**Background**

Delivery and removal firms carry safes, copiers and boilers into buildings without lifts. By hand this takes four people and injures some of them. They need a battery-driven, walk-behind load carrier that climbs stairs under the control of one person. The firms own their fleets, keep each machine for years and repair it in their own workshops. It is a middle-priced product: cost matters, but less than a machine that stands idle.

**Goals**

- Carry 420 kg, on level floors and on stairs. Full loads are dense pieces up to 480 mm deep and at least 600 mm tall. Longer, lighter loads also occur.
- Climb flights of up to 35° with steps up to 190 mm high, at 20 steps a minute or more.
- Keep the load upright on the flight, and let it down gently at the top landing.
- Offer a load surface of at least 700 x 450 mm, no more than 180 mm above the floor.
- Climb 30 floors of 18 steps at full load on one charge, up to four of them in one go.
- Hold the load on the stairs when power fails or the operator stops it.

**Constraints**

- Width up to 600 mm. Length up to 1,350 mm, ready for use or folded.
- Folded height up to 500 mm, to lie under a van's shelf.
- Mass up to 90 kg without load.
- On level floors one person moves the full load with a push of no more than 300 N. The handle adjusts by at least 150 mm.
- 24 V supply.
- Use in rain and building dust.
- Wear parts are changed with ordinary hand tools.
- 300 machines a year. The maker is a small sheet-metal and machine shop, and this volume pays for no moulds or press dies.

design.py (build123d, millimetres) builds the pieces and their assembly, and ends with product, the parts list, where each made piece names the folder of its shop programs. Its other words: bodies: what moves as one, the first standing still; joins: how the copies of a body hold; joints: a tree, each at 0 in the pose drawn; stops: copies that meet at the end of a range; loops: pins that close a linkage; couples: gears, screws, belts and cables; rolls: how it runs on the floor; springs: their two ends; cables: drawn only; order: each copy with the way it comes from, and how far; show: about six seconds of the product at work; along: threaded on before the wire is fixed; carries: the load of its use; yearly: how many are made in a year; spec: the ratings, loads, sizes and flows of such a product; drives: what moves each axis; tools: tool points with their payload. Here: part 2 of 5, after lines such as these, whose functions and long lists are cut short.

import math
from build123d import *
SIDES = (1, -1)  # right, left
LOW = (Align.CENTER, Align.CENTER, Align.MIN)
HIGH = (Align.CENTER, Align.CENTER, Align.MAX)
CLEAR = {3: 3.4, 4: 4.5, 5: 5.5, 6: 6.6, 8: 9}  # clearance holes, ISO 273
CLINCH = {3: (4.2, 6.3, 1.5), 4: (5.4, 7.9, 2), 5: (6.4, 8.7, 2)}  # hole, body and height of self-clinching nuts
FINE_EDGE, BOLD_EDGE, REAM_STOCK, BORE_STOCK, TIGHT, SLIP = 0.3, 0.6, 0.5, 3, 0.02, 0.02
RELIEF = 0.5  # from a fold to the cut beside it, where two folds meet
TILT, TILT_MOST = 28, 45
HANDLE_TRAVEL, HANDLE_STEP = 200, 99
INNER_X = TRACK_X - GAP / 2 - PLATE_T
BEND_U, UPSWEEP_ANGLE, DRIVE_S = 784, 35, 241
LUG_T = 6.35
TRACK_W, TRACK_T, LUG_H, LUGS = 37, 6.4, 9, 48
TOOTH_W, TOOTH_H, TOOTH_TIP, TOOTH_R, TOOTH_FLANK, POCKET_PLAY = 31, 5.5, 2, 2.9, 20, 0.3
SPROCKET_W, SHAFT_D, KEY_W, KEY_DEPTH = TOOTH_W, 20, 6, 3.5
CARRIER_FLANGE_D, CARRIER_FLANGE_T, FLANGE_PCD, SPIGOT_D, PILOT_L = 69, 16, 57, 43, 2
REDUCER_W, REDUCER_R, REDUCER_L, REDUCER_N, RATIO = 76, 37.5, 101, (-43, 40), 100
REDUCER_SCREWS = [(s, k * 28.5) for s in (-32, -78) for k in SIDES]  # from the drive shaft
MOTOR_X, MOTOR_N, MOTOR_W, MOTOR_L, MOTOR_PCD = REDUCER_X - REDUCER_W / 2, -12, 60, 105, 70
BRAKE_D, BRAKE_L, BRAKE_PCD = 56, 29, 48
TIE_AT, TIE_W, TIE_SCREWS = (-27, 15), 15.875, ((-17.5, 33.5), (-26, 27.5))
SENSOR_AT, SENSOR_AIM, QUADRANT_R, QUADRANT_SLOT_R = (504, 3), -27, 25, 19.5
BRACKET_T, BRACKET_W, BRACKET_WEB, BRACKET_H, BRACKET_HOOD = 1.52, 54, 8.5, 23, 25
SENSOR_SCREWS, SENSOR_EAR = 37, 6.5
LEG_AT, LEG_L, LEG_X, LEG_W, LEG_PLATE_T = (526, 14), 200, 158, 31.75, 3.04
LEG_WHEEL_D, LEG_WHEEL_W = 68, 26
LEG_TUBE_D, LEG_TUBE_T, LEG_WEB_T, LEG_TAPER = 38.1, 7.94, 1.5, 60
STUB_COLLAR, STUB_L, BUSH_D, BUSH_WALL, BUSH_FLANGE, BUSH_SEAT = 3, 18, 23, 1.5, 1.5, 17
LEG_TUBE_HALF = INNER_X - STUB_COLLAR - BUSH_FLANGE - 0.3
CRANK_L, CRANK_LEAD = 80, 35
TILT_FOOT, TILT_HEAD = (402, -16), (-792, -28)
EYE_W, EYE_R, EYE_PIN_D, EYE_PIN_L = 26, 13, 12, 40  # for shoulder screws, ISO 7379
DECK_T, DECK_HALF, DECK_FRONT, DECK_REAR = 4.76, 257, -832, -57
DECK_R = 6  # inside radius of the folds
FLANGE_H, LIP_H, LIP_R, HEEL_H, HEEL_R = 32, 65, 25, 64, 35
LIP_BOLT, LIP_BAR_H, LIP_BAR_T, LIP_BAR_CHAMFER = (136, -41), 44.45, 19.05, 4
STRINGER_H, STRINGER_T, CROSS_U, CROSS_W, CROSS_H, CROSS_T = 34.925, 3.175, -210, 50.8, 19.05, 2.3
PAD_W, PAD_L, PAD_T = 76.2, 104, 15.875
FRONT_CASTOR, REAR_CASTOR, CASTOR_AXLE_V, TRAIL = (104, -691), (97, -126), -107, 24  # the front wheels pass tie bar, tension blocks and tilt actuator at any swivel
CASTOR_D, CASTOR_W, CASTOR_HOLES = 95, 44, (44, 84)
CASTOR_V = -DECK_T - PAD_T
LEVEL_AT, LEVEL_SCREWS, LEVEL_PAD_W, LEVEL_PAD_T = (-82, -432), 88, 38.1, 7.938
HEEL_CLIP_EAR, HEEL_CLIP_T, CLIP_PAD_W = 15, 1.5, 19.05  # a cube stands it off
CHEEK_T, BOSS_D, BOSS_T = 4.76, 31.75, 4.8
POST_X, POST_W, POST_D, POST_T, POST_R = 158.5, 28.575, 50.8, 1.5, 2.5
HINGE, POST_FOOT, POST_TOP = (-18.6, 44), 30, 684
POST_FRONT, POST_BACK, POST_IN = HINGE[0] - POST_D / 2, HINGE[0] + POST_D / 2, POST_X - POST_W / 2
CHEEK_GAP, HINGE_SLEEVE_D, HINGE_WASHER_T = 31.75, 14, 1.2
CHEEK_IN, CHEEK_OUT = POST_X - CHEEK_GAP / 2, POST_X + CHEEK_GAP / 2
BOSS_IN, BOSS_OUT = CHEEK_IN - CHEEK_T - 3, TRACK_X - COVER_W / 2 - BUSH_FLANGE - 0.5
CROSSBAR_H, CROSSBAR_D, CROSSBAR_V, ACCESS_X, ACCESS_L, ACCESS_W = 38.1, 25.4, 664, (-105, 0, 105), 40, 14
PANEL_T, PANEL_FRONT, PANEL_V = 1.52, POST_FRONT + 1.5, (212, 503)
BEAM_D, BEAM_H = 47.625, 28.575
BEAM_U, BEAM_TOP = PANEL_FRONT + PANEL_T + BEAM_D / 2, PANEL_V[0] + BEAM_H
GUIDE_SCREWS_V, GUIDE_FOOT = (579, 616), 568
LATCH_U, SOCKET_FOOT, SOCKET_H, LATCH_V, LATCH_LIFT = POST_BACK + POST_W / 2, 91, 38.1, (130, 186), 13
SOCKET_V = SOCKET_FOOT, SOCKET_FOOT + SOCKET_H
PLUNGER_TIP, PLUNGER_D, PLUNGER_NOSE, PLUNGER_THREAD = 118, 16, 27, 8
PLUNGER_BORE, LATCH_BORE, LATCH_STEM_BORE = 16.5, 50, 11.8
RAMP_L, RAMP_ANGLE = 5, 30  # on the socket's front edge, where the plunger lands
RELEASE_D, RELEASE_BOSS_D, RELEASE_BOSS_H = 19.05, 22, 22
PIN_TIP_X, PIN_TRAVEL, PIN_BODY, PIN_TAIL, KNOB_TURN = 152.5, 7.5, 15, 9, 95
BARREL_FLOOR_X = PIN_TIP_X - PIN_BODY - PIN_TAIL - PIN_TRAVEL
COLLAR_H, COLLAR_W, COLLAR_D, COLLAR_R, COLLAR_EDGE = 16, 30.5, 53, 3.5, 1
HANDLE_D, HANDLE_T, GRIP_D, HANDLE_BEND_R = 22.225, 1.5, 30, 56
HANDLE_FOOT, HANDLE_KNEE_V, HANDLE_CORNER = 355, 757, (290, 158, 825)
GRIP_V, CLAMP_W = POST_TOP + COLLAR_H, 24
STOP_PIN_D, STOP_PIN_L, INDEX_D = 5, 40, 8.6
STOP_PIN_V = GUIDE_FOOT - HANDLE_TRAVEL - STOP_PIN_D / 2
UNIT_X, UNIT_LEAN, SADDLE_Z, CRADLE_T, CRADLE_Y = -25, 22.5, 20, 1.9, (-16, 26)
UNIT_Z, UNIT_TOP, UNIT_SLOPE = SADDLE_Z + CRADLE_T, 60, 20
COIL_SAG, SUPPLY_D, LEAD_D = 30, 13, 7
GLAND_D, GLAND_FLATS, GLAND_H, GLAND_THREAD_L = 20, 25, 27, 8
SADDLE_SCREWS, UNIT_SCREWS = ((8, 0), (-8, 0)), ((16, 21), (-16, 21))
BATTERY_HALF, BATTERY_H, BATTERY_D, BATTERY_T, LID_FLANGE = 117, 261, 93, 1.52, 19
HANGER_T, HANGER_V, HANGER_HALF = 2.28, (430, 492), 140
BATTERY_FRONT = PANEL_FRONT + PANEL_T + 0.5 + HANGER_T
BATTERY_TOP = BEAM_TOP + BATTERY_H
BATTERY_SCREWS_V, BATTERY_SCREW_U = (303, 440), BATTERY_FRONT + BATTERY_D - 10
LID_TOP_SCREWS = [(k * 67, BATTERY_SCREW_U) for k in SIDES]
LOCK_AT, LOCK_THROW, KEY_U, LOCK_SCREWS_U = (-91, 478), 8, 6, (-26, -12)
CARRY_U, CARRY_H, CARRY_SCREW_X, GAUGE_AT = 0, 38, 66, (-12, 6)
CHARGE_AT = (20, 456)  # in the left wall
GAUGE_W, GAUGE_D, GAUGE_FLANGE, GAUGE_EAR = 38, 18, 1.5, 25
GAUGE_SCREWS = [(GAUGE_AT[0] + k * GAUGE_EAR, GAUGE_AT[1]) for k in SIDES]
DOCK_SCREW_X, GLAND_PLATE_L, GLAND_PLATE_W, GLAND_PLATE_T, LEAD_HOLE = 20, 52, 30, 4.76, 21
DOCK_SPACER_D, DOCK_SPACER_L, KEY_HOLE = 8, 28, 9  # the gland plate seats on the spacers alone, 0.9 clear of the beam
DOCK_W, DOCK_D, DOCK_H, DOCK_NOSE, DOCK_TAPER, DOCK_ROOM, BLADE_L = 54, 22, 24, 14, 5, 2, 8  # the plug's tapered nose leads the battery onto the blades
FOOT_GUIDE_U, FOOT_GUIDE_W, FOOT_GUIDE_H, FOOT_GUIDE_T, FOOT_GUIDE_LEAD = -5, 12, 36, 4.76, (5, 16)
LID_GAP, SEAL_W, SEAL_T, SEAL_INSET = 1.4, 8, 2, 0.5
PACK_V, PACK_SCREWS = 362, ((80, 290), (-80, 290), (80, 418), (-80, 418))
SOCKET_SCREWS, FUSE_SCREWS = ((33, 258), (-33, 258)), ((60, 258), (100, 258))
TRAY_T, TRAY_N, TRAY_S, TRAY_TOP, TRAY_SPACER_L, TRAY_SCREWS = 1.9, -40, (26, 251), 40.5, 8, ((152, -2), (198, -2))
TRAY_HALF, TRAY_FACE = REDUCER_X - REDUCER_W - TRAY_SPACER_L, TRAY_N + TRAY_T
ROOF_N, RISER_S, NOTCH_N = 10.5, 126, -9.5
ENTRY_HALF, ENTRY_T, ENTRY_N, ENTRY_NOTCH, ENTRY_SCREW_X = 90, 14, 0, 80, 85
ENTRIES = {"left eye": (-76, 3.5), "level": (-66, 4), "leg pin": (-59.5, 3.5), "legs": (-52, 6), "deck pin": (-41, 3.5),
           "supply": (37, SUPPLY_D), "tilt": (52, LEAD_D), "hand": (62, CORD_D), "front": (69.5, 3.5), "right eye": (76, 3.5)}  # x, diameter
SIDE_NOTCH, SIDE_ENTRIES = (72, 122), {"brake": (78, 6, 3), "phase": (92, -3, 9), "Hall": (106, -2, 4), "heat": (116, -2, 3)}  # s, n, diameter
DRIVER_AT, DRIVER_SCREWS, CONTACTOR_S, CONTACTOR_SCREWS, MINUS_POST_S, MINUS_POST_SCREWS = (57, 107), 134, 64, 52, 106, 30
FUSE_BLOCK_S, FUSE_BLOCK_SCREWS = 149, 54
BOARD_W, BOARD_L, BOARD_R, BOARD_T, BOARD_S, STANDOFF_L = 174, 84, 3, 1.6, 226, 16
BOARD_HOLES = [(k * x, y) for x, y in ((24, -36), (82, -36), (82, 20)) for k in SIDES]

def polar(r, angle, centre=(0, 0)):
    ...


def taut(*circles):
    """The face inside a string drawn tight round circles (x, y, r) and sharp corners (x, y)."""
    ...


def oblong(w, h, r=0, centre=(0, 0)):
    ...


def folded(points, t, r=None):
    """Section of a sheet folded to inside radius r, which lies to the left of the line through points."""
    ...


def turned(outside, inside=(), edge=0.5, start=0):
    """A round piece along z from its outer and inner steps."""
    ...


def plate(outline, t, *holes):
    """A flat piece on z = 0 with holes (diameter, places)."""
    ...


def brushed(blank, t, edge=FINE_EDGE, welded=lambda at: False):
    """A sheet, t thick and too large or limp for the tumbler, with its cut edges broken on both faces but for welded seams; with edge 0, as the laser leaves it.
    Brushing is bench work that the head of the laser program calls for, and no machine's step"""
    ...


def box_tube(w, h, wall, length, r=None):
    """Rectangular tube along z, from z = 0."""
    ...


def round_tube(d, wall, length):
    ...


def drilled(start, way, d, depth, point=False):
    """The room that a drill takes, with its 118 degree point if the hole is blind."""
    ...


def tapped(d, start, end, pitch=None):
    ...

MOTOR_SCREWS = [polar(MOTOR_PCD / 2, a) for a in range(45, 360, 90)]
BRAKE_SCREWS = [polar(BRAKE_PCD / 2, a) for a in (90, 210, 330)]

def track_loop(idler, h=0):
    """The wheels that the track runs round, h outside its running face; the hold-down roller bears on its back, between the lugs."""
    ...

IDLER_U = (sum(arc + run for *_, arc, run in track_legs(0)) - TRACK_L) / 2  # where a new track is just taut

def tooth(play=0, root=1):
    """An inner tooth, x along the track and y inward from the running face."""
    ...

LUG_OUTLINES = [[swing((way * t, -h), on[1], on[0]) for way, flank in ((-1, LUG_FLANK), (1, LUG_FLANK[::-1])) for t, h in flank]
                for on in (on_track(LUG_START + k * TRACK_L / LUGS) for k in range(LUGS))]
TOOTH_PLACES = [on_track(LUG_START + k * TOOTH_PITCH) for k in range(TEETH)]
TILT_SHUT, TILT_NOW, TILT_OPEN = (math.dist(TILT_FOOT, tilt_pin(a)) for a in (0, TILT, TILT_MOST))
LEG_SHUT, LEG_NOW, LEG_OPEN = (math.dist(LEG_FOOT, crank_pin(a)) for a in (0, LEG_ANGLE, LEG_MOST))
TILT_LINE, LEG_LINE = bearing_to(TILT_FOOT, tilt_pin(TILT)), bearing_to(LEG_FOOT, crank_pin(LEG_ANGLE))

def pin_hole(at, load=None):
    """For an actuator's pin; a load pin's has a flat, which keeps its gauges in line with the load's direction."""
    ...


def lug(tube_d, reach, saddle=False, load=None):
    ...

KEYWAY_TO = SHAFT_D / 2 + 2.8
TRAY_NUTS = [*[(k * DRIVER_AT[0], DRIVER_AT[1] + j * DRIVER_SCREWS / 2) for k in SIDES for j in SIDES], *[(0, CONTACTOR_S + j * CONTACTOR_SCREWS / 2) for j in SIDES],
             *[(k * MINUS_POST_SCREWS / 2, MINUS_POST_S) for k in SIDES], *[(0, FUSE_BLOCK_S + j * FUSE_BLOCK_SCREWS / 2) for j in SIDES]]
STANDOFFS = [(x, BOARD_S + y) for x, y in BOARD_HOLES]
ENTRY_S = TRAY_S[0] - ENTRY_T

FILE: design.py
ENTRY_SCREWS, ROOF_SCREWS = [(k * ENTRY_SCREW_X, -5) for k in SIDES], [(k * ENTRY_SCREW_X, ENTRY_S + ENTRY_T / 2) for k in SIDES]


def make_tray():
    """Every lead enters by a notch that is open upward, so that the tray goes in past the motors' leads."""
    front, rear, fold = *TRAY_S, 2 * TRAY_T
    with BuildPart() as tray:
        sides = folded([(-TRAY_HALF, TRAY_TOP), (-TRAY_HALF, TRAY_N), (TRAY_HALF, TRAY_N), (TRAY_HALF, TRAY_TOP)], TRAY_T)
        extrude(Plane.XZ.offset(-front - fold) * sides, rear - front - fold, dir=(0, 1, 0))
        extrude(Plane.YZ * folded([(front, ROOF_N), (front, TRAY_N), (rear, TRAY_N)], TRAY_T), TRAY_HALF - fold, both=True)
        with Locations((0, front, ROOF_N)):  # the front wall closes over the sides
            Box(2 * TRAY_HALF, TRAY_T, ROOF_N - TRAY_N - fold, align=(Align.CENTER, Align.MIN, Align.MAX))
        with Locations(*[(k * (TRAY_HALF - TRAY_T / 2), front + fold, ROOF_N) for k in SIDES]):
            Box(TRAY_T, TRAY_T - 0.5, ROOF_N - TRAY_N - fold, align=(Align.CENTER, Align.MAX, Align.MAX))
        with BuildSketch(Plane.YZ):
            for start, end, low in ((front, RISER_S, ROOF_N), (*SIDE_NOTCH, NOTCH_N)):
                add(taut((start, low), (end, low), (end, TRAY_TOP), (start, TRAY_TOP)))
        extrude(amount=TRAY_HALF, both=True, mode=Mode.SUBTRACT)
        with Locations((0, front, NOTCH_N)):
            Box(2 * ENTRY_NOTCH, 2 * fold, TRAY_TOP, align=LOW, mode=Mode.SUBTRACT)
        add([drilled((*at, TRAY_N), (0, 0, 1), d, TRAY_T) for d, places in ((CLINCH[4][0], TRAY_NUTS), (CLEAR[3], STANDOFFS)) for at in places], mode=Mode.SUBTRACT)
        add([drilled((-TRAY_HALF, *at), (1, 0, 0), CLEAR[5], 2 * TRAY_HALF) for at in TRAY_SCREWS], mode=Mode.SUBTRACT)
        add([drilled((x, front, n), (0, 1, 0), CLEAR[4], TRAY_T) for x, n in ENTRY_SCREWS], mode=Mode.SUBTRACT)
    return tray.part


def make_splash_cover():
    """Roof over the tray's front half. It slides in last, under the lid's skirt; the fuses, the drivers' terminals and the board's plugs lie behind it."""
    rear = RISER_S - 0.2
    return plate(oblong(2 * TRAY_HALF, rear - ENTRY_S, 1, (0, (ENTRY_S + rear) / 2)), TRAY_T, (CLEAR[4], ROOF_SCREWS))


def make_control_board():
    return plate(oblong(BOARD_W, BOARD_L, BOARD_R), BOARD_T, (3.2, BOARD_HOLES))


TIE_EAR_T = 3.04
TIE_L = 2 * (INNER_X - TIE_EAR_T)


def make_tie_bar():
    with BuildPart() as bar:
        Box(TIE_W, TIE_W, TIE_L, align=LOW)
        add([drilled((0, -TIE_W / 2, (TIE_L + k * SENSOR_SCREWS) / 2), (0, 1, 0), CLEAR[3], TIE_W) for k in SIDES], mode=Mode.SUBTRACT)
    return bar.part


def make_tie_ear():
    (u, v), half = TIE_AT, TIE_W / 2 - 1
    outline = taut((u - half + 1, v - half + 1, 2.2), (u + half, v - half + 1, 2.2), (*TIE_SCREWS[0], 6), (*TIE_SCREWS[1], 6), (u - half + 1, v + half - 1, 2.2))
    return plate(outline, TIE_EAR_T, (CLEAR[4], TIE_SCREWS))


SENSOR_Z = 11.5


def make_sensor_bracket():
    section = folded([(-QUADRANT_R, 0), (BRACKET_WEB + BRACKET_T, 0), (BRACKET_WEB + BRACKET_T, BRACKET_H - BRACKET_T), (BRACKET_HOOD, BRACKET_H - BRACKET_T)], BRACKET_T)
    with BuildPart() as bracket:
        extrude(Plane.XZ * section, BRACKET_W / 2, both=True)
        with BuildSketch():
            add(taut((2, 0, BRACKET_W / 2), (BRACKET_HOOD - 3, 3 - BRACKET_W / 2, 3), (BRACKET_HOOD - 3, BRACKET_W / 2 - 3, 3)))
            SlotArc(Edge.make_circle(QUADRANT_SLOT_R, start_angle=135, end_angle=225), CLEAR[4], mode=Mode.SUBTRACT)
            Circle(5.3 / 2, mode=Mode.SUBTRACT)
        extrude(amount=BRACKET_H, mode=Mode.INTERSECT)
        add([drilled((BRACKET_WEB, k * SENSOR_SCREWS / 2, SENSOR_Z), (1, 0, 0), CLINCH[3][0], BRACKET_T) for k in SIDES], mode=Mode.SUBTRACT)
    return bracket.part


# ---- Support legs

def make_leg_tube():
    with BuildPart() as tube:
        add(round_tube(LEG_TUBE_D, LEG_TUBE_T, 2 * LEG_TUBE_HALF))
        for k in SIDES:  # seats of the bushes
            end = (0, 0, LEG_TUBE_HALF * (1 - k)), (0, 0, k)
            add([drilled(*end, BUSH_D - REAM_STOCK, BUSH_SEAT + REAM_STOCK, True), drilled(*end, BUSH_D, BUSH_SEAT + REAM_STOCK)], mode=Mode.SUBTRACT)
    return tube.part


LEG_WEB = (LEG_TUBE_D / 2 + 4, LEG_L - LEG_WHEEL_D / 2 - 3)


def make_leg_plate():
    with BuildSketch() as outline:
        SlotCenterPoint((LEG_L / 2, 0), (LEG_L, 0), LEG_W + 1)
        add(taut((0, 0, LEG_TUBE_D / 2 + 6), (LEG_TAPER, 0, LEG_W / 2)))
        with Locations((LEG_L, 0)):
            Circle(18.5)
    return plate(outline.sketch, LEG_PLATE_T, (LEG_TUBE_D + 0.3, [(0, 0)]), (8.3, [(LEG_L, 0)]))


def make_leg_web():
    return box_tube(LEG_W, LEG_W, LEG_WEB_T, LEG_WEB[1] - LEG_WEB[0])


def make_crank():
    return lug(LEG_TUBE_D, CRANK_L)


# ---- Deck

DECK_FOLD = DECK_R + DECK_T

def make_deck(edge=FINE_EDGE):
    low = -DECK_FOLD - RELIEF
    front, rear, half = DECK_FRONT - low, DECK_REAR - DECK_R - RELIEF, DECK_HALF + low
    with BuildPart() as deck:
        sides = folded([(DECK_HALF, -DECK_FOLD - 1), (DECK_HALF, 0), (-DECK_HALF, 0), (-DECK_HALF, -DECK_FOLD - 1)], DECK_T, DECK_R)
        extrude(Plane.XZ.offset(-front) * sides, rear - front, dir=(0, 1, 0))
        ends = folded([(DECK_REAR, HEEL_H), (DECK_REAR, 0), (DECK_FRONT, 0), (DECK_FRONT, -DECK_FOLD - 1)], DECK_T, DECK_R)
        extrude(Plane.YZ * ends, half, both=True)
        with BuildSketch(Plane.XZ.offset(-DECK_FRONT)):  # the lip reaches past the side flanges; its corners stay open
            add(taut((DECK_HALF, low), (-DECK_HALF, low), (LIP_R - DECK_HALF, LIP_R - LIP_H, LIP_R), (DECK_HALF - LIP_R, LIP_R - LIP_H, LIP_R)))
            with Locations(*[(k * LIP_BOLT[0], LIP_BOLT[1]) for k in SIDES]):
                Circle(CLEAR[8] / 2, mode=Mode.SUBTRACT)
        extrude(amount=DECK_T, dir=(0, 1, 0))
        for k in SIDES:
            with BuildSketch(Plane.YZ.offset(k * DECK_HALF)):
                add(taut((DECK_FRONT + DECK_T + 0.5, low), (DECK_FRONT + DECK_T + 0.5, -FLANGE_H), (DECK_REAR - 8, 8 - FLANGE_H, 8), (DECK_REAR, low)))
            extrude(amount=DECK_T, dir=(-k, 0, 0))
        with BuildSketch(Plane.XZ.offset(-DECK_REAR)):
            with Locations((0, HEEL_H)):
                Rectangle(2 * DECK_HALF, 2 * HEEL_R)
            with Locations((0, HEEL_H - 2 * HEEL_R)):
                RectangleRounded(2 * half, 4 * HEEL_R, HEEL_R, mode=Mode.SUBTRACT)
            with Locations(*[(k * POST_X, HINGE[1] - POST_D / 2 - 2.5) for k in SIDES]):  # the folded posts stay clear of the heel
                Rectangle(CHEEK_GAP, HEEL_H, align=(Align.CENTER, Align.MIN))
        extrude(amount=DECK_T, dir=(0, 1, 0), mode=Mode.SUBTRACT)
    return brushed(deck.part, DECK_T, edge)


STRINGER_U = (DECK_FRONT + DECK_T + LIP_BAR_T, DECK_REAR - DECK_R - 1)
LIP_BAR_HALF = CHEEK_OUT + 4


def make_stringer():
    return box_tube(CHEEK_GAP, STRINGER_H, STRINGER_T, STRINGER_U[1] - STRINGER_U[0])


def make_deck_cross_tube():
    return box_tube(CROSS_W, CROSS_H, CROSS_T, 2 * CHEEK_IN)


def make_lip_bar():
    """Takes the tilt actuator's thrust from the lugs to the stringers; its chamfer clears the deck's fold."""
    holes = [(k * LIP_BOLT[0], LIP_BOLT[1] + DECK_T + LIP_BAR_H / 2) for k in SIDES]
    with BuildPart() as bar:
        add(plate(oblong(2 * LIP_BAR_HALF, LIP_BAR_H), LIP_BAR_T, (8, holes)))
        chamfer(bar.edges().group_by(Axis.Z)[-1].sort_by(Axis.Y)[-1], LIP_BAR_CHAMFER)
    return bar.part


CASTOR_BOLTS = [(j * CASTOR_HOLES[0] / 2, k * CASTOR_HOLES[1] / 2) for j in SIDES for k in SIDES]


def make_castor_pad():
    return plate(oblong(PAD_W, PAD_L), PAD_T, (8, CASTOR_BOLTS))


def make_level_pad():
    return plate(oblong(LEVEL_PAD_W, LEVEL_SCREWS + 18), LEVEL_PAD_T, (4, [(0, k * LEVEL_SCREWS / 2) for k in SIDES]))


def make_clip_pad():
    return plate(oblong(CLIP_PAD_W, CLIP_PAD_W), CLIP_PAD_W, (5, [(0, 0)]))


def make_deck_lug():
    front = DECK_FRONT + DECK_T + LIP_BAR_T
    with BuildSketch() as outline:
        add(taut((front, -DECK_T), (front, TILT_HEAD[1] - 6), (*TILT_HEAD, 15), (TILT_HEAD[0] + 32, -DECK_T - 10), (TILT_HEAD[0] + 32, -DECK_T)))
        add(pin_hole(TILT_HEAD, TILT_LINE + TILT), mode=Mode.SUBTRACT)
    return plate(outline.sketch, LUG_T)


def make_cheek():
    heel, back = DECK_REAR + DECK_T, POST_BACK + CHEEK_T
    outline = taut((heel, HEEL_H), (DECK_REAR - DECK_R, DECK_R, -DECK_FOLD), (-135, -DECK_T), (-135, -18), (-62, -18, 20), (0, 0, BOSS_D / 2 + 7),
                   (back + 12, 34, -12), (back, SOCKET_V[1] - 1), (POST_BACK - 4, SOCKET_V[1] - 1))
    return plate(outline, CHEEK_T, (BOSS_D + 0.3, [(0, 0)]), (10.3, [HINGE]))


CHEEK_BACK_V = HINGE[1] + 19


def make_cheek_back():
    return plate(oblong(CHEEK_GAP, SOCKET_V[0] - CHEEK_BACK_V), CHEEK_T)


RAMP_H = RAMP_L * math.tan(math.radians(RAMP_ANGLE))


def make_latch_socket():
    with BuildPart() as socket:
        add(plate(oblong(CHEEK_GAP, POST_W), SOCKET_H, (PLUNGER_BORE, [(0, 0)])))
        with BuildSketch(Plane.YZ):
            add(taut((-POST_W / 2, SOCKET_H - RAMP_H), (RAMP_L - POST_W / 2, SOCKET_H), (-POST_W / 2, SOCKET_H)))
        extrude(amount=CHEEK_GAP / 2, both=True, mode=Mode.SUBTRACT)
    return socket.part


def make_pivot_boss():
    return turned([(BOSS_D, BOSS_OUT - BOSS_IN)], [(BUSH_D, BOSS_OUT - BOSS_IN)], 0)


# ---- Upright

BARREL_D, SPINDLE_BORE, WIRE_HOLE = 12, 8.2, 2
HINGE_HOLE, GUIDE_HOLE, PIN_HOLE = POST_HOLES = HINGE_SLEEVE_D + 0.5, CLEAR[5], 8.5
HINGE_SLEEVE = [(HINGE_SLEEVE_D, CHEEK_GAP - 0.3)], [(10.3, CHEEK_GAP - 0.3)]


def make_hinge_sleeve():
    return turned(*HINGE_SLEEVE)


def post(side):
    """Along z from the deck's face; y = 0 is the line of the hinge."""
    with BuildPart() as tube:
        add(box_tube(POST_W, POST_D, POST_T, POST_TOP - POST_FOOT, POST_R).moved(Pos(0, 0, POST_FOOT)))
        add(drilled((-POST_W / 2, 0, HINGE[1]), (1, 0, 0), HINGE_HOLE, POST_W), mode=Mode.SUBTRACT)
        add([drilled((0, -POST_D / 2, v), (0, 1, 0), GUIDE_HOLE, POST_T) for v in GUIDE_SCREWS_V], mode=Mode.SUBTRACT)
        add(drilled((-side * POST_W / 2, 0, CROSSBAR_V), (side, 0, 0), PIN_HOLE, POST_T), mode=Mode.SUBTRACT)
    return tube.part


def make_right_post():
    return post(1)


def make_left_post():
    return post(-1)


def make_crossbar():
    with BuildPart() as bar:
        add(box_tube(CROSSBAR_D, CROSSBAR_H, POST_T, 2 * POST_IN, POST_R))
        add(drilled((-CROSSBAR_D / 2, 0, POST_IN), (1, 0, 0), SPINDLE_BORE, CROSSBAR_D), mode=Mode.SUBTRACT)
        with BuildSketch(Plane.XZ.offset(CROSSBAR_H / 2)):
            with Locations(*[(0, POST_IN + x) for x in ACCESS_X]):
                SlotOverall(ACCESS_L, ACCESS_W, rotation=90)
        extrude(amount=-POST_T, mode=Mode.SUBTRACT)
    return bar.part


def make_battery_beam():
    with BuildPart() as beam:
        add(box_tube(BEAM_D, BEAM_H, POST_T, 2 * POST_IN, POST_R))
        add(drilled((0, -BEAM_H / 2, POST_IN), (0, 1, 0), LEAD_HOLE, BEAM_H), mode=Mode.SUBTRACT)
        for j, d in ((1, CLEAR[4]), (-1, KEY_HOLE)):  # the spacers on the plug's screws pass through the lower wall
            add([drilled((0, j * BEAM_H / 2, POST_IN + k * DOCK_SCREW_X), (0, -j, 0), d, POST_T) for k in SIDES], mode=Mode.SUBTRACT)
    return beam.part


def make_battery_panel(edge=FINE_EDGE):
    return brushed(plate(oblong(2 * POST_IN, PANEL_V[1] - PANEL_V[0], 0, (0, sum(PANEL_V) / 2)), PANEL_T, (10, [LOCK_AT])), PANEL_T, edge)


GUIDE_RAIL_W, GUIDE_RAIL_T, GUIDE_RAIL_L = 25.4, 1.9, HANGER_V[1] - BEAM_TOP - 4


def make_battery_rail():
    w, t = GUIDE_RAIL_W, GUIDE_RAIL_T
    return plate(taut((0, 0), (w, 0), (w, t), (t, t), (t, w), (0, w)), GUIDE_RAIL_L)


def make_foot_guide():
    """Stands on the beam beside the battery, and leads its foot over the plug."""
    w, h, (aside, down) = FOOT_GUIDE_W, FOOT_GUIDE_H, FOOT_GUIDE_LEAD
    return plate(taut((0, 0), (w, 0), (w - 2, h - 2, 2), (aside + 2, h - 2, 2), (0, h - down)), FOOT_GUIDE_T)


def make_gland_plate():
    return plate(oblong(GLAND_PLATE_L, GLAND_PLATE_W, 5), GLAND_PLATE_T, (GLAND_D, [(0, 0)]), (CLEAR[4], [(k * DOCK_SCREW_X, 0) for k in SIDES]))


def make_latch_block():
    with BuildPart() as block:
        add(plate(oblong(POST_W, POST_W), LATCH_V[1] - LATCH_V[0], (LATCH_STEM_BORE, [(0, 0)])))
        Cylinder(PLUNGER_BORE / 2, LATCH_BORE, align=LOW, mode=Mode.SUBTRACT)
    return block.part


SPRING_GUIDE = LATCH_V[0] + LATCH_BORE - LATCH_LIFT - PLUNGER_TIP - PLUNGER_NOSE
RELEASE_TOP, RELEASE_WASHER_T = LATCH_V[1] + RELEASE_BOSS_H, 1.6
PLUNGER = [(PLUNGER_D, PLUNGER_NOSE), (13, SPRING_GUIDE), (11.5, RELEASE_TOP - PLUNGER_TIP - PLUNGER_NOSE - SPRING_GUIDE), (8, RELEASE_WASHER_T + PLUNGER_THREAD)]
# Nut and washer are tight on the stem's shoulder; the boss rocks 3 degrees on the stem, so that a bar lifted askew doesn't cock the plungers.
RELEASE_BOSS = [(RELEASE_BOSS_D, RELEASE_BOSS_H)], [(12.7, RELEASE_BOSS_H)]
LATCH_SPRING = dict(wire=1.2, outer=15.8, active_coils=7, free_length=46, fitted_length=SPRING_GUIDE + LATCH_LIFT)
LOCK_SPRING = dict(wire=0.7, outer=7.4, active_coils=6, free_length=20, fitted_length=PIN_TAIL + PIN_TRAVEL)


def make_plunger():
    return turned(PLUNGER, edge=FINE_EDGE)


def make_release_boss():
    return turned(*RELEASE_BOSS)


COPE_R = RELEASE_BOSS_D / 2
RELEASE_HALF = POST_X - 6


def make_release_bar():
    with BuildPart() as bar:
        add(round_tube(RELEASE_D, POST_T, 2 * RELEASE_HALF))
        add([drilled((0, -RELEASE_D, RELEASE_HALF + k * POST_X), (0, 1, 0), 2 * COPE_R, 2 * RELEASE_D) for k in SIDES], mode=Mode.SUBTRACT)
    return bar.part


def coil(spring):
    return round_tube(spring["outer"], spring["wire"], spring["fitted_length"])


def make_latch_spring():
    return coil(LATCH_SPRING)


def make_lock_spring():
    return coil(LOCK_SPRING)


BARREL_FLOOR, NIPPLE = 3, 4
LOCK_BARREL = [(BARREL_D, POST_IN - BARREL_FLOOR_X + BARREL_FLOOR)], [(3, BARREL_FLOOR), (8.2, POST_IN - BARREL_FLOOR_X)]
LOCK_PIN = [(5, PIN_TAIL), (7.9, PIN_BODY)], [(2, PIN_TAIL + PIN_BODY - NIPPLE), (NIPPLE + 0.2, NIPPLE)]
KNOB_WASHER_T, SPINDLE_THREAD = 1.6, 14
SPINDLE = [(12, 2), (7.95, CROSSBAR_D + 0.4), (4.6, KNOB_WASHER_T), (6, SPINDLE_THREAD)]
SPINDLE_HOLE_Z = 2.2 + CROSSBAR_D / 2


def make_lock_barrel():
    return turned(*LOCK_BARREL, 0)


def make_lock_pin():
    return turned(*LOCK_PIN, FINE_EDGE)


def make_knob_spindle():
    with BuildPart() as spindle:
        add(turned(SPINDLE))
        add(drilled((-4, 0, SPINDLE_HOLE_Z), (1, 0, 0), WIRE_HOLE, 8), mode=Mode.SUBTRACT)  # for the wire
    return spindle.part


GUIDE_W, GUIDE_D, GUIDE_L = POST_W - 2 * POST_T - 0.4, POST_D - 2 * POST_T - 0.3, POST_TOP - GUIDE_FOOT
GUIDE_BORE, GUIDE_EDGE, GUIDE_RELIEF, GUIDE_PIN_HOLE = 22.62, 1, 9.525, 10
GUIDE_RELIEF_Y = GUIDE_D / 2 - GUIDE_EDGE


def make_handle_guide():
    """Collar and sleeve in one, from the top of the post; the post's two screws hold it."""
    with BuildPart() as guide:
        Box(GUIDE_W, GUIDE_D, GUIDE_L, align=HIGH)
        chamfer(guide.edges().filter_by(Axis.Z), GUIDE_EDGE)
        with BuildSketch(Plane.YZ):  # reliefs under the collar
            with Locations(*[(k * (GUIDE_RELIEF_Y + GUIDE_RELIEF), -GUIDE_RELIEF / 2) for k in SIDES]):
                SlotCenterToCenter(2 * GUIDE_RELIEF, GUIDE_RELIEF)
        extrude(amount=GUIDE_W, both=True, mode=Mode.SUBTRACT)
        add(plate(oblong(COLLAR_W, COLLAR_D, COLLAR_R), COLLAR_H))
        chamfer(guide.edges().group_by(Axis.Z)[-1], COLLAR_EDGE)
        Hole(GUIDE_BORE / 2)
        add([drilled((0, -GUIDE_D / 2, v - POST_TOP), (0, 1, 0), 5, GUIDE_D / 2) for v in GUIDE_SCREWS_V], mode=Mode.SUBTRACT)
        add(drilled((-GUIDE_W / 2, 0, CROSSBAR_V - POST_TOP), (1, 0, 0), GUIDE_PIN_HOLE, GUIDE_W), mode=Mode.SUBTRACT)
    return guide.part


def handle_points(foot):
    x, u, v = HANDLE_CORNER
    right = [(POST_X, HINGE[0], foot), (POST_X, HINGE[0], HANDLE_KNEE_V), (x, u, v)]
    return [*right, *[(-x, u, v) for x, u, v in right[::-1]]]


def handle_sweep(foot, d, bore):
    with BuildPart() as loop:
        with BuildLine() as path:
            FilletPolyline(*handle_points(foot), radius=HANDLE_BEND_R)
        with BuildSketch(Plane.XY.offset(foot)):
            with Locations((POST_X, HINGE[0])):
                Circle(d / 2)
                Circle(bore / 2, mode=Mode.SUBTRACT)
        sweep(path=path.wire())
    return loop.part


INDEX_V = [CROSSBAR_V - k * HANDLE_STEP for k in range(3)]


def make_handle_tube():
    with BuildPart() as tube:
        add(handle_sweep(HANDLE_FOOT, HANDLE_D, HANDLE_D - 2 * HANDLE_T))
        for k in SIDES:
            add([drilled((k * (POST_X - HANDLE_D), HINGE[0], v), (k, 0, 0), INDEX_D, HANDLE_D) for v in INDEX_V], mode=Mode.SUBTRACT)
            add(drilled((k * POST_X, HINGE[0] - HANDLE_D, STOP_PIN_V), (0, 1, 0), STOP_PIN_D, 2 * HANDLE_D), mode=Mode.SUBTRACT)
    return tube.part


def make_cradle():
    points = [(-39, UNIT_TOP + 1), (-39, 40), (-27, SADDLE_Z), (27, SADDLE_Z), (39, 40), (39, UNIT_TOP + 1)]
    with BuildPart() as cradle:
        extrude(Plane.XZ.offset(-CRADLE_Y[0]) * folded(points, CRADLE_T), CRADLE_Y[1] - CRADLE_Y[0], dir=(0, 1, 0))
        add([drilled((*at, SADDLE_Z), (0, 0, 1), CLEAR[4], CRADLE_T) for at in (*SADDLE_SCREWS, *UNIT_SCREWS)], mode=Mode.SUBTRACT)
    return cradle.part


# ---- Battery

BATTERY_BACK = BATTERY_FRONT + BATTERY_D


def make_battery_case(edge=FINE_EDGE):
    """Folded from one blank; its four corner seams are welded shut."""
    t, fold, up = BATTERY_T, 2 * BATTERY_T + RELIEF, (0, 0, 1)
    with BuildPart() as case:
        sides = folded([(-BATTERY_HALF, BATTERY_BACK), (-BATTERY_HALF, BATTERY_FRONT), (BATTERY_HALF, BATTERY_FRONT), (BATTERY_HALF, BATTERY_BACK)], t)
        extrude(Plane.XY.offset(BEAM_TOP + fold) * sides, BATTERY_H - 2 * fold, dir=up)
        ends = folded([(BATTERY_BACK, BATTERY_TOP), (BATTERY_FRONT, BATTERY_TOP), (BATTERY_FRONT, BEAM_TOP), (BATTERY_BACK, BEAM_TOP)], t)
        extrude(Plane.YZ * ends, BATTERY_HALF - fold, both=True)
        with Locations(*[(0, BATTERY_FRONT + fold, v) for v in (BEAM_TOP, BATTERY_TOP - t)]):  # top and bottom close over the sides
            Box(2 * BATTERY_HALF, BATTERY_D - fold, t, align=(Align.CENTER, Align.MIN, Align.MIN))
        with Locations(*[(k * (BATTERY_HALF - t / 2), BATTERY_FRONT + fold, BEAM_TOP + BATTERY_H / 2) for k in SIDES]):
            Box(t, BATTERY_D - fold, BATTERY_H - 2 * t - 0.4, align=(Align.CENTER, Align.MIN, Align.CENTER))
        add([drilled((-BATTERY_HALF, BATTERY_SCREW_U, v), (1, 0, 0), CLINCH[4][0], 2 * BATTERY_HALF) for v in BATTERY_SCREWS_V], mode=Mode.SUBTRACT)
        add(drilled((-BATTERY_HALF, *CHARGE_AT), (1, 0, 0), 16.2, t), mode=Mode.SUBTRACT)
        front = [(10, LOCK_AT), *[(CLEAR[4], at) for at in (*PACK_SCREWS, *SOCKET_SCREWS, *FUSE_SCREWS)]]
        add([drilled((x, BATTERY_FRONT, v), (0, 1, 0), d, t) for d, (x, v) in front], mode=Mode.SUBTRACT)
        with BuildSketch(Plane.XY.offset(BATTERY_TOP - t)):
            for d, places in ((CLINCH[4][0], [*[(k * CARRY_SCREW_X, CARRY_U) for k in SIDES], *LID_TOP_SCREWS]), (CLINCH[3][0], GAUGE_SCREWS),
                              (CLEAR[3], [(LOCK_AT[0], u) for u in LOCK_SCREWS_U]), (16.2, [(LOCK_AT[0], KEY_U)])):
                with Locations(*places):
                    Circle(d / 2)
            with Locations(GAUGE_AT):
                RectangleRounded(GAUGE_W, GAUGE_D, 1)
        extrude(amount=t, mode=Mode.SUBTRACT)
        with BuildSketch(Plane.XY.offset(BEAM_TOP)):
            with Locations((0, BEAM_U)):
                RectangleRounded(DOCK_W + 2 * DOCK_ROOM, DOCK_D + 2 * DOCK_ROOM, 3 + DOCK_ROOM)
        extrude(amount=t, mode=Mode.SUBTRACT)
    return brushed(case.part, t, edge, welded=lambda at: abs(at.X) > BATTERY_HALF - 2 * fold and t / 2 < min(at.Z - BEAM_TOP, BATTERY_TOP - at.Z) < 2 * fold and at.Y < BATTERY_BACK - t)


LID_HALF, LID_BACK = BATTERY_HALF + BATTERY_T, BATTERY_BACK + LID_GAP + BATTERY_T


def make_battery_lid(edge=FINE_EDGE):
    t, front, top = BATTERY_T, LID_BACK - LID_FLANGE, BATTERY_TOP + BATTERY_T
    with BuildPart() as lid:
        sides = folded([(LID_HALF, front), (LID_HALF, LID_BACK), (-LID_HALF, LID_BACK), (-LID_HALF, front)], t)
        extrude(Plane.XY.offset(BEAM_TOP) * sides, BATTERY_H - t - RELIEF, dir=(0, 0, 1))
        extrude(Plane.YZ * folded([(LID_BACK, BEAM_TOP), (LID_BACK, top), (front, top)], t), LID_HALF - 2 * t - RELIEF, both=True)
        add([drilled((*at, BATTERY_TOP), (0, 0, 1), CLEAR[4], t) for at in LID_TOP_SCREWS], mode=Mode.SUBTRACT)
        add([drilled((-LID_HALF, BATTERY_SCREW_U, v), (1, 0, 0), CLEAR[4], 2 * LID_HALF) for v in BATTERY_SCREWS_V], mode=Mode.SUBTRACT)
    return brushed(lid.part, t, edge)


def make_battery_hanger():
    return plate(oblong(2 * HANGER_HALF, HANGER_V[1] - HANGER_V[0], 5, (0, sum(HANGER_V) / 2)), HANGER_T, (10, [LOCK_AT]))


# ---- Bought units

def make_track():
    with BuildPart() as track:
        with BuildSketch():
            add([taut(*track_loop(IDLER_U, TRACK_T)), *[taut(*outline) for outline in LUG_OUTLINES]])
            add(taut(*track_loop(IDLER_U)), mode=Mode.SUBTRACT)
        extrude(amount=TRACK_W / 2, both=True)
        with BuildSketch():
            with Locations(*[Pos(*at) * Rot(0, 0, way) for at, way in TOOTH_PLACES]):
                add(tooth())
        extrude(amount=TOOTH_W / 2, both=True)
    return track.part


def keyed_bore(d, w, to, length):
    with BuildPart() as bore:
        Cylinder(d / 2, length)
        Box(to, w, length, align=(Align.MIN, Align.CENTER, Align.CENTER))
    return bore.part


def flatted(d, length):
    """A shaft end with a flat, from z = 0."""
    with BuildPart() as end:
        Cylinder(d / 2, length, align=LOW)
        with Locations((0.9 * d, 0)):
            Box(d, d, length, align=LOW, mode=Mode.SUBTRACT)
    return end.part


GEAR_D, GEAR_W, HUB_D = 66, 38, 32  # the output wheel of the spur stage, module 1.5
HUB_L = (REDUCER_W - GEAR_W) / 2
WORM = [(20, 60), (12, 4.1)]
REDUCER_IN = Plane((-REDUCER_L, MOTOR_N, 0), (0, 0, 1), (1, 0, 0))
REDUCER_THREADS = [*[tapped(4, (-REDUCER_L, MOTOR_N + y, z), (12 - REDUCER_L, MOTOR_N + y, z)) for y, z in MOTOR_SCREWS],
                   *[tapped(5, (s - DRIVE_S, n, k * REDUCER_W / 2), (s - DRIVE_S, n, k * (REDUCER_W / 2 - 12))) for s, n in TRAY_SCREWS for k in SIDES]]


def thread_holes(threads):
    return [drilled(t["from"], Vector(t["to"]) - Vector(t["from"]), t["d"], math.dist(t["from"], t["to"])) for t in threads]


def make_reducer_case():
    low, high = REDUCER_N
    with BuildPart() as case:
        with BuildSketch():
            add(taut((0, 0, REDUCER_R), (-25, high - 20, 20), (-REDUCER_L, high), (-REDUCER_L, low), (-25, low + 20, 20)))
            with Locations(*REDUCER_SCREWS):
                Circle(CLEAR[6] / 2, mode=Mode.SUBTRACT)
        extrude(amount=REDUCER_W / 2, both=True)
        with Locations(*[(-55, n) for n in REDUCER_N]):  # cooling ribs
            with Locations(*[(0, 0, 8 * k) for k in range(-4, 5)]):
                Box(64, 10, 4, mode=Mode.SUBTRACT)
        side = [(CARRIER_FLANGE_D, PILOT_L), (HUB_D + 0.2, HUB_L - PILOT_L - 0.1)]
        add(turned([*side, (GEAR_D + 0.2, GEAR_W + 0.2), *side[::-1]], edge=0, start=-REDUCER_W / 2), mode=Mode.SUBTRACT)
        add(turned([(50, 3.2), *[(d + 0.2, length + 0.3) for d, length in WORM]], edge=0).moved(REDUCER_IN.location), mode=Mode.SUBTRACT)
        add(thread_holes(REDUCER_THREADS), mode=Mode.SUBTRACT)
    return case.part


def make_reducer_output():
    with BuildPart() as output:
        add(turned([(HUB_D, HUB_L + 0.5), (GEAR_D, GEAR_W), (HUB_D, HUB_L - PILOT_L - 1), (26, 1)], edge=0, start=-REDUCER_W / 2 - 0.5))
        add(keyed_bore(SHAFT_D, KEY_W, KEYWAY_TO, 2 * REDUCER_W), mode=Mode.SUBTRACT)
    return output.part


def make_reducer_worm():
    with BuildPart() as worm:
        add(turned(WORM, edge=0, start=3.4))
        add(flatted(14, 31), mode=Mode.SUBTRACT)
    return worm.part


MOTOR_THREADS = [tapped(3, (*at, -MOTOR_L), (*at, 9 - MOTOR_L)) for at in BRAKE_SCREWS]


def rotor_steps(play):
    return turned([(8 + play, 12 - play / 2), (32 + play, MOTOR_L - 28 + play), (14 + play, 19 - play / 2)], edge=0, start=-MOTOR_L)


def make_motor_stator():  # 60 mm flange, 50 spigot, holes on 70
    with BuildPart() as stator:
        with BuildSketch():
            RectangleRounded(MOTOR_W, MOTOR_W, 4)
            with Locations(*MOTOR_SCREWS):
                Circle(2.25, mode=Mode.SUBTRACT)
        extrude(amount=-8)
        with BuildSketch(Plane.XY.offset(-8)):
            RegularPolygon(MOTOR_W / 2, 8, major_radius=False, rotation=22.5)
        extrude(amount=8 - MOTOR_L)
        Cylinder(25, 3, align=LOW)
        add([rotor_steps(0.2), *thread_holes(MOTOR_THREADS)], mode=Mode.SUBTRACT)
    return stator.part


def make_motor_rotor():
    with BuildPart() as rotor:
        add([rotor_steps(0), flatted(14, 27).moved(Pos(0, 0, 3)), flatted(8, 14).moved(Pos(0, 0, -MOTOR_L - 14))])
    return rotor.part


def make_brake_body():
    with BuildPart() as body:
        add(turned([(BRAKE_D, BRAKE_L - 5.1)], [(15, BRAKE_L - 5.1)], start=-BRAKE_L))
        with Locations(*BRAKE_SCREWS):
            Cylinder(2.75, 6, align=HIGH)
            Hole(1.6)
    return body.part

def make_brake_disc():
    with BuildPart() as disc:
        add(turned([(14, 5), (40, 5)], edge=0, start=-10.05))
        add(flatted(8, 12).moved(Pos(0, 0, -12)), mode=Mode.SUBTRACT)
    return disc.part


PISTON_L = 20


def spigot_thread(foot, male):
    """An actuator's tube screws into its gear case."""
    return {**tapped(24, (0, 0, foot), (0, 0, foot - (10 if male else 13)), 1.5), "male": male}


def eye(neck):
    """A pin eye about x, with its neck along z."""
    with BuildPart() as part:
        with BuildSketch(Plane.YZ):
            Circle(EYE_R)
            Rectangle(2 * EYE_R, abs(neck), align=(Align.CENTER, Align.MIN if neck > 0 else Align.MAX))
            Circle(EYE_PIN_D / 2 + 0.1, mode=Mode.SUBTRACT)
        extrude(amount=EYE_W / 2, both=True)
    return part.part


def actuator_tube(w, rod_d, top, stroke, foot):
    """Tube with its end cap, along z from the rear pin; the nut runs between two stops inside."""
    with BuildPart() as tube:
        with BuildSketch(Plane.XY.offset(foot)):
            RectangleRounded(w, w, 5)
            with PolarLocations(w / 2, 4):  # two fine grooves along each face
                with GridLocations(0, w - 16, 1, 2):
                    Rectangle(1.6, 1.2, mode=Mode.SUBTRACT)
        extrude(amount=top - foot)
        with BuildSketch(Plane.XY.offset(top - 28)):
            RectangleRounded(w + 2, w + 2, 5)
        extrude(amount=28)
        with Locations((0, 0, top)):
            with GridLocations(w - 10, w - 10, 2, 2):
                Cylinder(3, 2, align=LOW)
            Cylinder(rod_d / 2 + 3.5, 3, align=LOW)
        add(thread_holes([spigot_thread(foot, True)]))
        add(turned([(rod_d + 6.2, stroke + PISTON_L), (rod_d + 0.2, top)], edge=0, start=foot + 10), mode=Mode.SUBTRACT)
    return tube.part


def actuator_rod(d, shut, foot):
    with BuildPart() as rod:
        add(turned([(d + 6, PISTON_L), (d, shut - foot - 10 - PISTON_L - EYE_R - 2)], edge=0, start=foot + 10))
        add(eye(-EYE_R - 3).moved(Pos(0, 0, shut)))
    return rod.part


def actuator_motor(w, reach, depth, neck, foot, top):
    """Gear case with the rear eye, and the motor's cover beside the tube."""
    with BuildPart() as motor:
        with BuildSketch(Plane.XY.offset(neck)):
            add(taut((0, 0, w / 2 + 5), (w / 2 + 8, 8 - depth / 2, 8), (reach - 22, 22 - depth / 2, 22), (reach - 22, depth / 2 - 22, 22), (w / 2 + 8, depth / 2 - 8, 8)))
        extrude(amount=foot - neck)
        with BuildSketch(Plane.XY.offset(foot)):
            add(taut((w / 2 + 8, 8 - depth / 2, 7), (reach - 34, 16 - depth / 2, 15), (reach - 16, 30 - depth / 2, 15), (reach - 16, depth / 2 - 30, 15),
                     (reach - 34, depth / 2 - 16, 15), (w / 2 + 8, depth / 2 - 8, 7)))
        extrude(amount=top - foot)
        fillet(motor.edges().group_by(Axis.Z)[-1], 6)
        for k in SIDES:  # the cover's two sunk screws
            with Locations((w / 2 + 14, k * (depth / 2 - 14), top - 6)):
                Cylinder(4, 6, align=LOW, mode=Mode.SUBTRACT)
                Cylinder(3.5, 4, align=LOW)
            with BuildSketch(Plane.XY.offset(top - 2)):
                with Locations((w / 2 + 14, k * (depth / 2 - 14))):
                    RegularPolygon(1.5, 6, major_radius=False)
            extrude(amount=-2.2, mode=Mode.SUBTRACT)
        add(eye(neck + 1))
        add(thread_holes([spigot_thread(foot, False)]), mode=Mode.SUBTRACT)
    return motor.part


TILT_TUBE_W, TILT_TUBE_TOP, TILT_GEAR_TOP, TILT_MOTOR_TOP, TILT_GLAND = 41, 399, 72, 241, (47, -4)
TIED_X, STRAP_W, STRAP_T = (TILT_TUBE_W + LEAD_D) / 2 + 0.1, 3.6, 1.2  # where the ties hold the lead on the tube
LEG_TUBE_TOP, LEG_GEAR_TOP, LEG_MOTOR_TOP = 226, 52, 140
TILT_NECK, LEG_NECK = 25, 20  # from the rear pin to the gear case
TILT_GLAND_SEAT = tapped(12, (*TILT_GLAND, TILT_MOTOR_TOP), (*TILT_GLAND, TILT_MOTOR_TOP - 9), 1.5)
TILT_GLAND_THREAD = {**tapped(12, (0, 0, 0), (0, 0, -6), 1.5), "male": True}


def make_tilt_actuator_tube():
    return actuator_tube(TILT_TUBE_W, 25, TILT_TUBE_TOP, TILT_OPEN - TILT_SHUT, TILT_GEAR_TOP)


def make_tilt_actuator_motor():
    with BuildPart() as motor:
        add(actuator_motor(TILT_TUBE_W, 96, 80, TILT_NECK, TILT_GEAR_TOP, TILT_MOTOR_TOP))
        with BuildSketch(Plane.XY.offset(TILT_NECK + 2)):  # limit switch box
            add(oblong(32, 50, 5, (-37, 0)))
        extrude(amount=63)
        add(thread_holes([TILT_GLAND_SEAT]), mode=Mode.SUBTRACT)
    return motor.part


def make_tilt_actuator_gland():
    with BuildPart() as gland:
        with BuildSketch():
            RegularPolygon(9, 6, major_radius=False)
        extrude(amount=12)
        add([turned([(16, 17)], edge=2), *thread_holes([TILT_GLAND_THREAD])])
        Hole(3.7)
    return gland.part


def make_tilt_actuator_rod():
    return actuator_rod(25, TILT_SHUT, TILT_GEAR_TOP)


def make_leg_actuator_tube():
    return actuator_tube(36, 20, LEG_TUBE_TOP, LEG_OPEN - LEG_SHUT, LEG_GEAR_TOP)


def make_leg_actuator_motor():
    return actuator_motor(36, 80, 64, LEG_NECK, LEG_GEAR_TOP, LEG_MOTOR_TOP)


def make_leg_actuator_rod():
    return actuator_rod(20, LEG_SHUT, LEG_GEAR_TOP)


def make_cable_tie():
    """Round the tilt actuator's tube and its lead."""
    corner = TILT_TUBE_W / 2 - 5
    held = [(TIED_X, 0, LEAD_D / 2 + 0.1), *[(j * corner, k * corner, 5) for j, k in ((1, 1), (-1, 1), (-1, -1), (1, -1))]]
    with BuildPart() as tie:
        with BuildSketch():
            add(taut(*[(x, y, r + STRAP_T) for x, y, r in held]))
            with Locations((0, -23)):
                Rectangle(6, 5)
            add(taut(*held), mode=Mode.SUBTRACT)
        extrude(amount=STRAP_W)
    return tie.part


FORK_GAP, FORK_T, CASTOR_DROP = 51, 3, CASTOR_AXLE_V - CASTOR_V


def castor_plate():
    return plate(oblong(70, 102, 7), 3, (9, CASTOR_BOLTS)).moved(Pos(0, 0, -3))


def castor_legs(top, front, rear, trail):
    """Two fork legs with the axle bolt and its nut."""
    with BuildPart() as legs:
        for k in SIDES:
            with BuildSketch(Plane.YZ.offset(k * FORK_GAP / 2)):
                add(taut((rear, top), (front, top), (trail, CASTOR_DROP, 22)))
            extrude(amount=k * FORK_T)
        with BuildSketch(Plane.YZ):
            with Locations((trail, CASTOR_DROP)):
                Circle(5)
        extrude(amount=FORK_GAP / 2 + 13)
        extrude(Plane.YZ * Pos(trail, CASTOR_DROP) * Face(Wire.make_circle(5)), -FORK_GAP / 2)
        for k, height in ((1, 8), (-1, 5)):
            with BuildSketch(Plane.YZ.offset(k * (FORK_GAP / 2 + FORK_T))):
                with Locations((trail, CASTOR_DROP)):
                    RegularPolygon(8, 6, major_radius=False)
            extrude(amount=k * height)
    return legs.part


def make_swivel_castor_plate():
    with BuildPart() as top:
        add([castor_plate(), turned([(20, 3), (12, 6.2), (58, 6)], edge=0, start=-18.2)])
    return top.part


def make_swivel_castor_fork():
    with BuildPart() as fork:
        add([turned([(60, 6)], [(12.2, 6)], 0, start=-15.1), castor_legs(-12, -24, 20, TRAIL)])
    return fork.part


def make_fixed_castor_fork():
    with BuildPart() as fork:
        add([castor_plate(), castor_legs(-3, -26, 26, 0)])
    return fork.part


def tyred_wheel(d, w, hub_w, bore, crown, ribs=0):
    rim, web = 0.34 * d, w / 2 - (10 if ribs else 5)
    with BuildPart() as wheel:
        with BuildSketch(Plane.XZ):
            half = [(bore / 2, -hub_w / 2), (bore / 2 + 5, -hub_w / 2), (bore / 2 + 5, -web), (rim - 4, -web), (rim - 3, -w / 2)]
            add(taut(*half, (d / 2 - crown, crown - w / 2, crown), (d / 2 - crown, w / 2 - crown, crown), *[(r, -z) for r, z in half[::-1]]))
        revolve(axis=Axis.Z)
        if ribs:
            with PolarLocations((bore / 2 + rim) / 2, ribs):
                Box(rim - bore / 2 - 2, 2.5, w - 5)
    return wheel.part


def make_castor_wheel(ribs=0):
    return tyred_wheel(CASTOR_D, CASTOR_W, FORK_GAP - 0.6, 10.1, 14, ribs)


def make_leg_wheel():
    return tyred_wheel(LEG_WHEEL_D, LEG_WHEEL_W, LEG_W - 0.4, 8.1, 9)


def make_distance_sensor(height):
    with BuildPart() as sensor:
        add([plate(taut((0, -16, 7), (0, 16, 7)), SENSOR_EAR, (3.4, [(0, k * SENSOR_SCREWS / 2) for k in SIDES])), plate(oblong(14, 29, 4), height)])
        with Locations((0, 7, height), (0, -7, height)):
            Hole(4.5, 1.5)
    return sensor.part


EAR_T = 3


def eared_box(w, length, h, screws):
    """A potted unit on a base flange with two M4 holes."""
    with BuildPart() as unit:
        add([plate(oblong(w, screws + 12, 3), EAR_T, (4.5, [(0, k * screws / 2) for k in SIDES])), plate(oblong(w, length, 3), h)])
    return unit.part


def make_inclination_sensor():
    return eared_box(38, 74, 34, LEVEL_SCREWS)


DRIVER_H, DRIVER_L, TERMINAL_Y, TERMINAL_PITCH = 28, 120, 50, 11
CONTACTOR_H, STUD_AT, MINUS_POST_H = 38, (12, 8), 30
FUSE_BLOCK_H, FUSE_STUDS = 28, {"bar": (-19, -15), "left driver": (-19, 15), "power": (-6, 15), "right driver": (7, 15), "live": (19, -15), "logic": (19, 15)}


def make_motor_driver():
    with BuildPart() as driver:
        add(eared_box(62, DRIVER_L, DRIVER_H, DRIVER_SCREWS))
        with Locations((0, -10, DRIVER_H)):
            with GridLocations(7, 0, 5, 1):
                Box(3.5, 90, 10, mode=Mode.SUBTRACT)
        with Locations((0, TERMINAL_Y, DRIVER_H)):
            with GridLocations(TERMINAL_PITCH, 0, 5, 1):
                Cylinder(4, 3, align=LOW)
    return driver.part


def make_contactor():
    with BuildPart() as contactor:
        add(eared_box(44, 38, CONTACTOR_H - 8, CONTACTOR_SCREWS))
        with Locations(*[(k * STUD_AT[0], STUD_AT[1]) for k in SIDES]):
            Cylinder(3, CONTACTOR_H, align=LOW)
    return contactor.part


def make_minus_post():
    with BuildPart() as stud:
        add(eared_box(18, 16, MINUS_POST_H - 14, MINUS_POST_SCREWS))
        Cylinder(4, MINUS_POST_H, align=LOW)
    return stud.part


def make_fuse_block():
    with BuildPart() as block:
        add(eared_box(50, 42, FUSE_BLOCK_H - 8, FUSE_BLOCK_SCREWS))
        with Locations(*FUSE_STUDS.values()):
            Cylinder(2.5, FUSE_BLOCK_H, align=LOW)
    return block.part


ENTRY_THREADS = [*[tapped(4, (x, TRAY_S[0], n), (x, TRAY_S[0] - 8, n)) for x, n in ENTRY_SCREWS], *[tapped(4, (*at, ROOF_N), (*at, ROOF_N - 8)) for at in ROOF_SCREWS]]


def make_entry_frame():  # split along its holes, so that leads go in with their plugs on
    with BuildPart() as frame:
        with Locations((0, ENTRY_S, ROOF_N)):
            Box(2 * ENTRY_HALF, ENTRY_T, ROOF_N - NOTCH_N + 4, align=(Align.CENTER, Align.MIN, Align.MAX))
        add([drilled((x, ENTRY_S, ENTRY_N), (0, 1, 0), d + 0.2, ENTRY_T) for x, d in ENTRIES.values()] + thread_holes(ENTRY_THREADS), mode=Mode.SUBTRACT)
    return frame.part


def make_side_grommet():  # slit from its top edge to each hole
    (start, end), lip = SIDE_NOTCH, 1.5
    with BuildPart() as grommet:
        for z, t, over in ((-lip, lip, 2), (0, TRAY_T, 0), (TRAY_T, lip, 2)):
            with BuildSketch(Plane.XY.offset(z)):
                add(taut((start - over, NOTCH_N - over), (end + over, NOTCH_N - over), (end + over, ROOF_N), (start - over, ROOF_N)))
            extrude(amount=t)
        add([drilled((s, n, -lip), (0, 0, 1), d + 0.5, TRAY_T + 2 * lip) for s, n, d in SIDE_ENTRIES.values()], mode=Mode.SUBTRACT)
    return grommet.part


def make_grip(side):
    """From a collar to the hand unit's clamp, which sits on the bare tube."""
    with BuildPart() as grip:
        add(handle_sweep(GRIP_V, GRIP_D, HANDLE_D + 0.05))
        split(bisect_by=Plane.YZ.offset(UNIT_X + side * (CLAMP_W / 2 + 0.1)), keep=Keep.TOP if side > 0 else Keep.BOTTOM)
    return grip.part


KNOB_THREAD = tapped(6, (0, 0, 0), (0, 0, 17))


def make_lock_knob():
    with BuildPart() as knob:
        with BuildSketch(Plane.XY.offset(12)):
            add(taut(*[(*polar(r, 360 * (k + shift) / 7), lobe) for k in range(7) for r, shift, lobe in ((15.5, 0, 6), (21, 0.5, -2.5))]))
        extrude(amount=11)
        fillet(knob.edges().group_by(Axis.Z)[-1], 2)
        with Locations((0, 0, 23)):  # seat of its label
            Hole(12, 0.6)
        Cylinder(9, 12, align=LOW)
        add(thread_holes([KNOB_THREAD]), mode=Mode.SUBTRACT)
    return knob.part


SADDLE_THREADS = [tapped(4, (*at, SADDLE_Z), (*at, SADDLE_Z - 4.8)) for at in SADDLE_SCREWS]
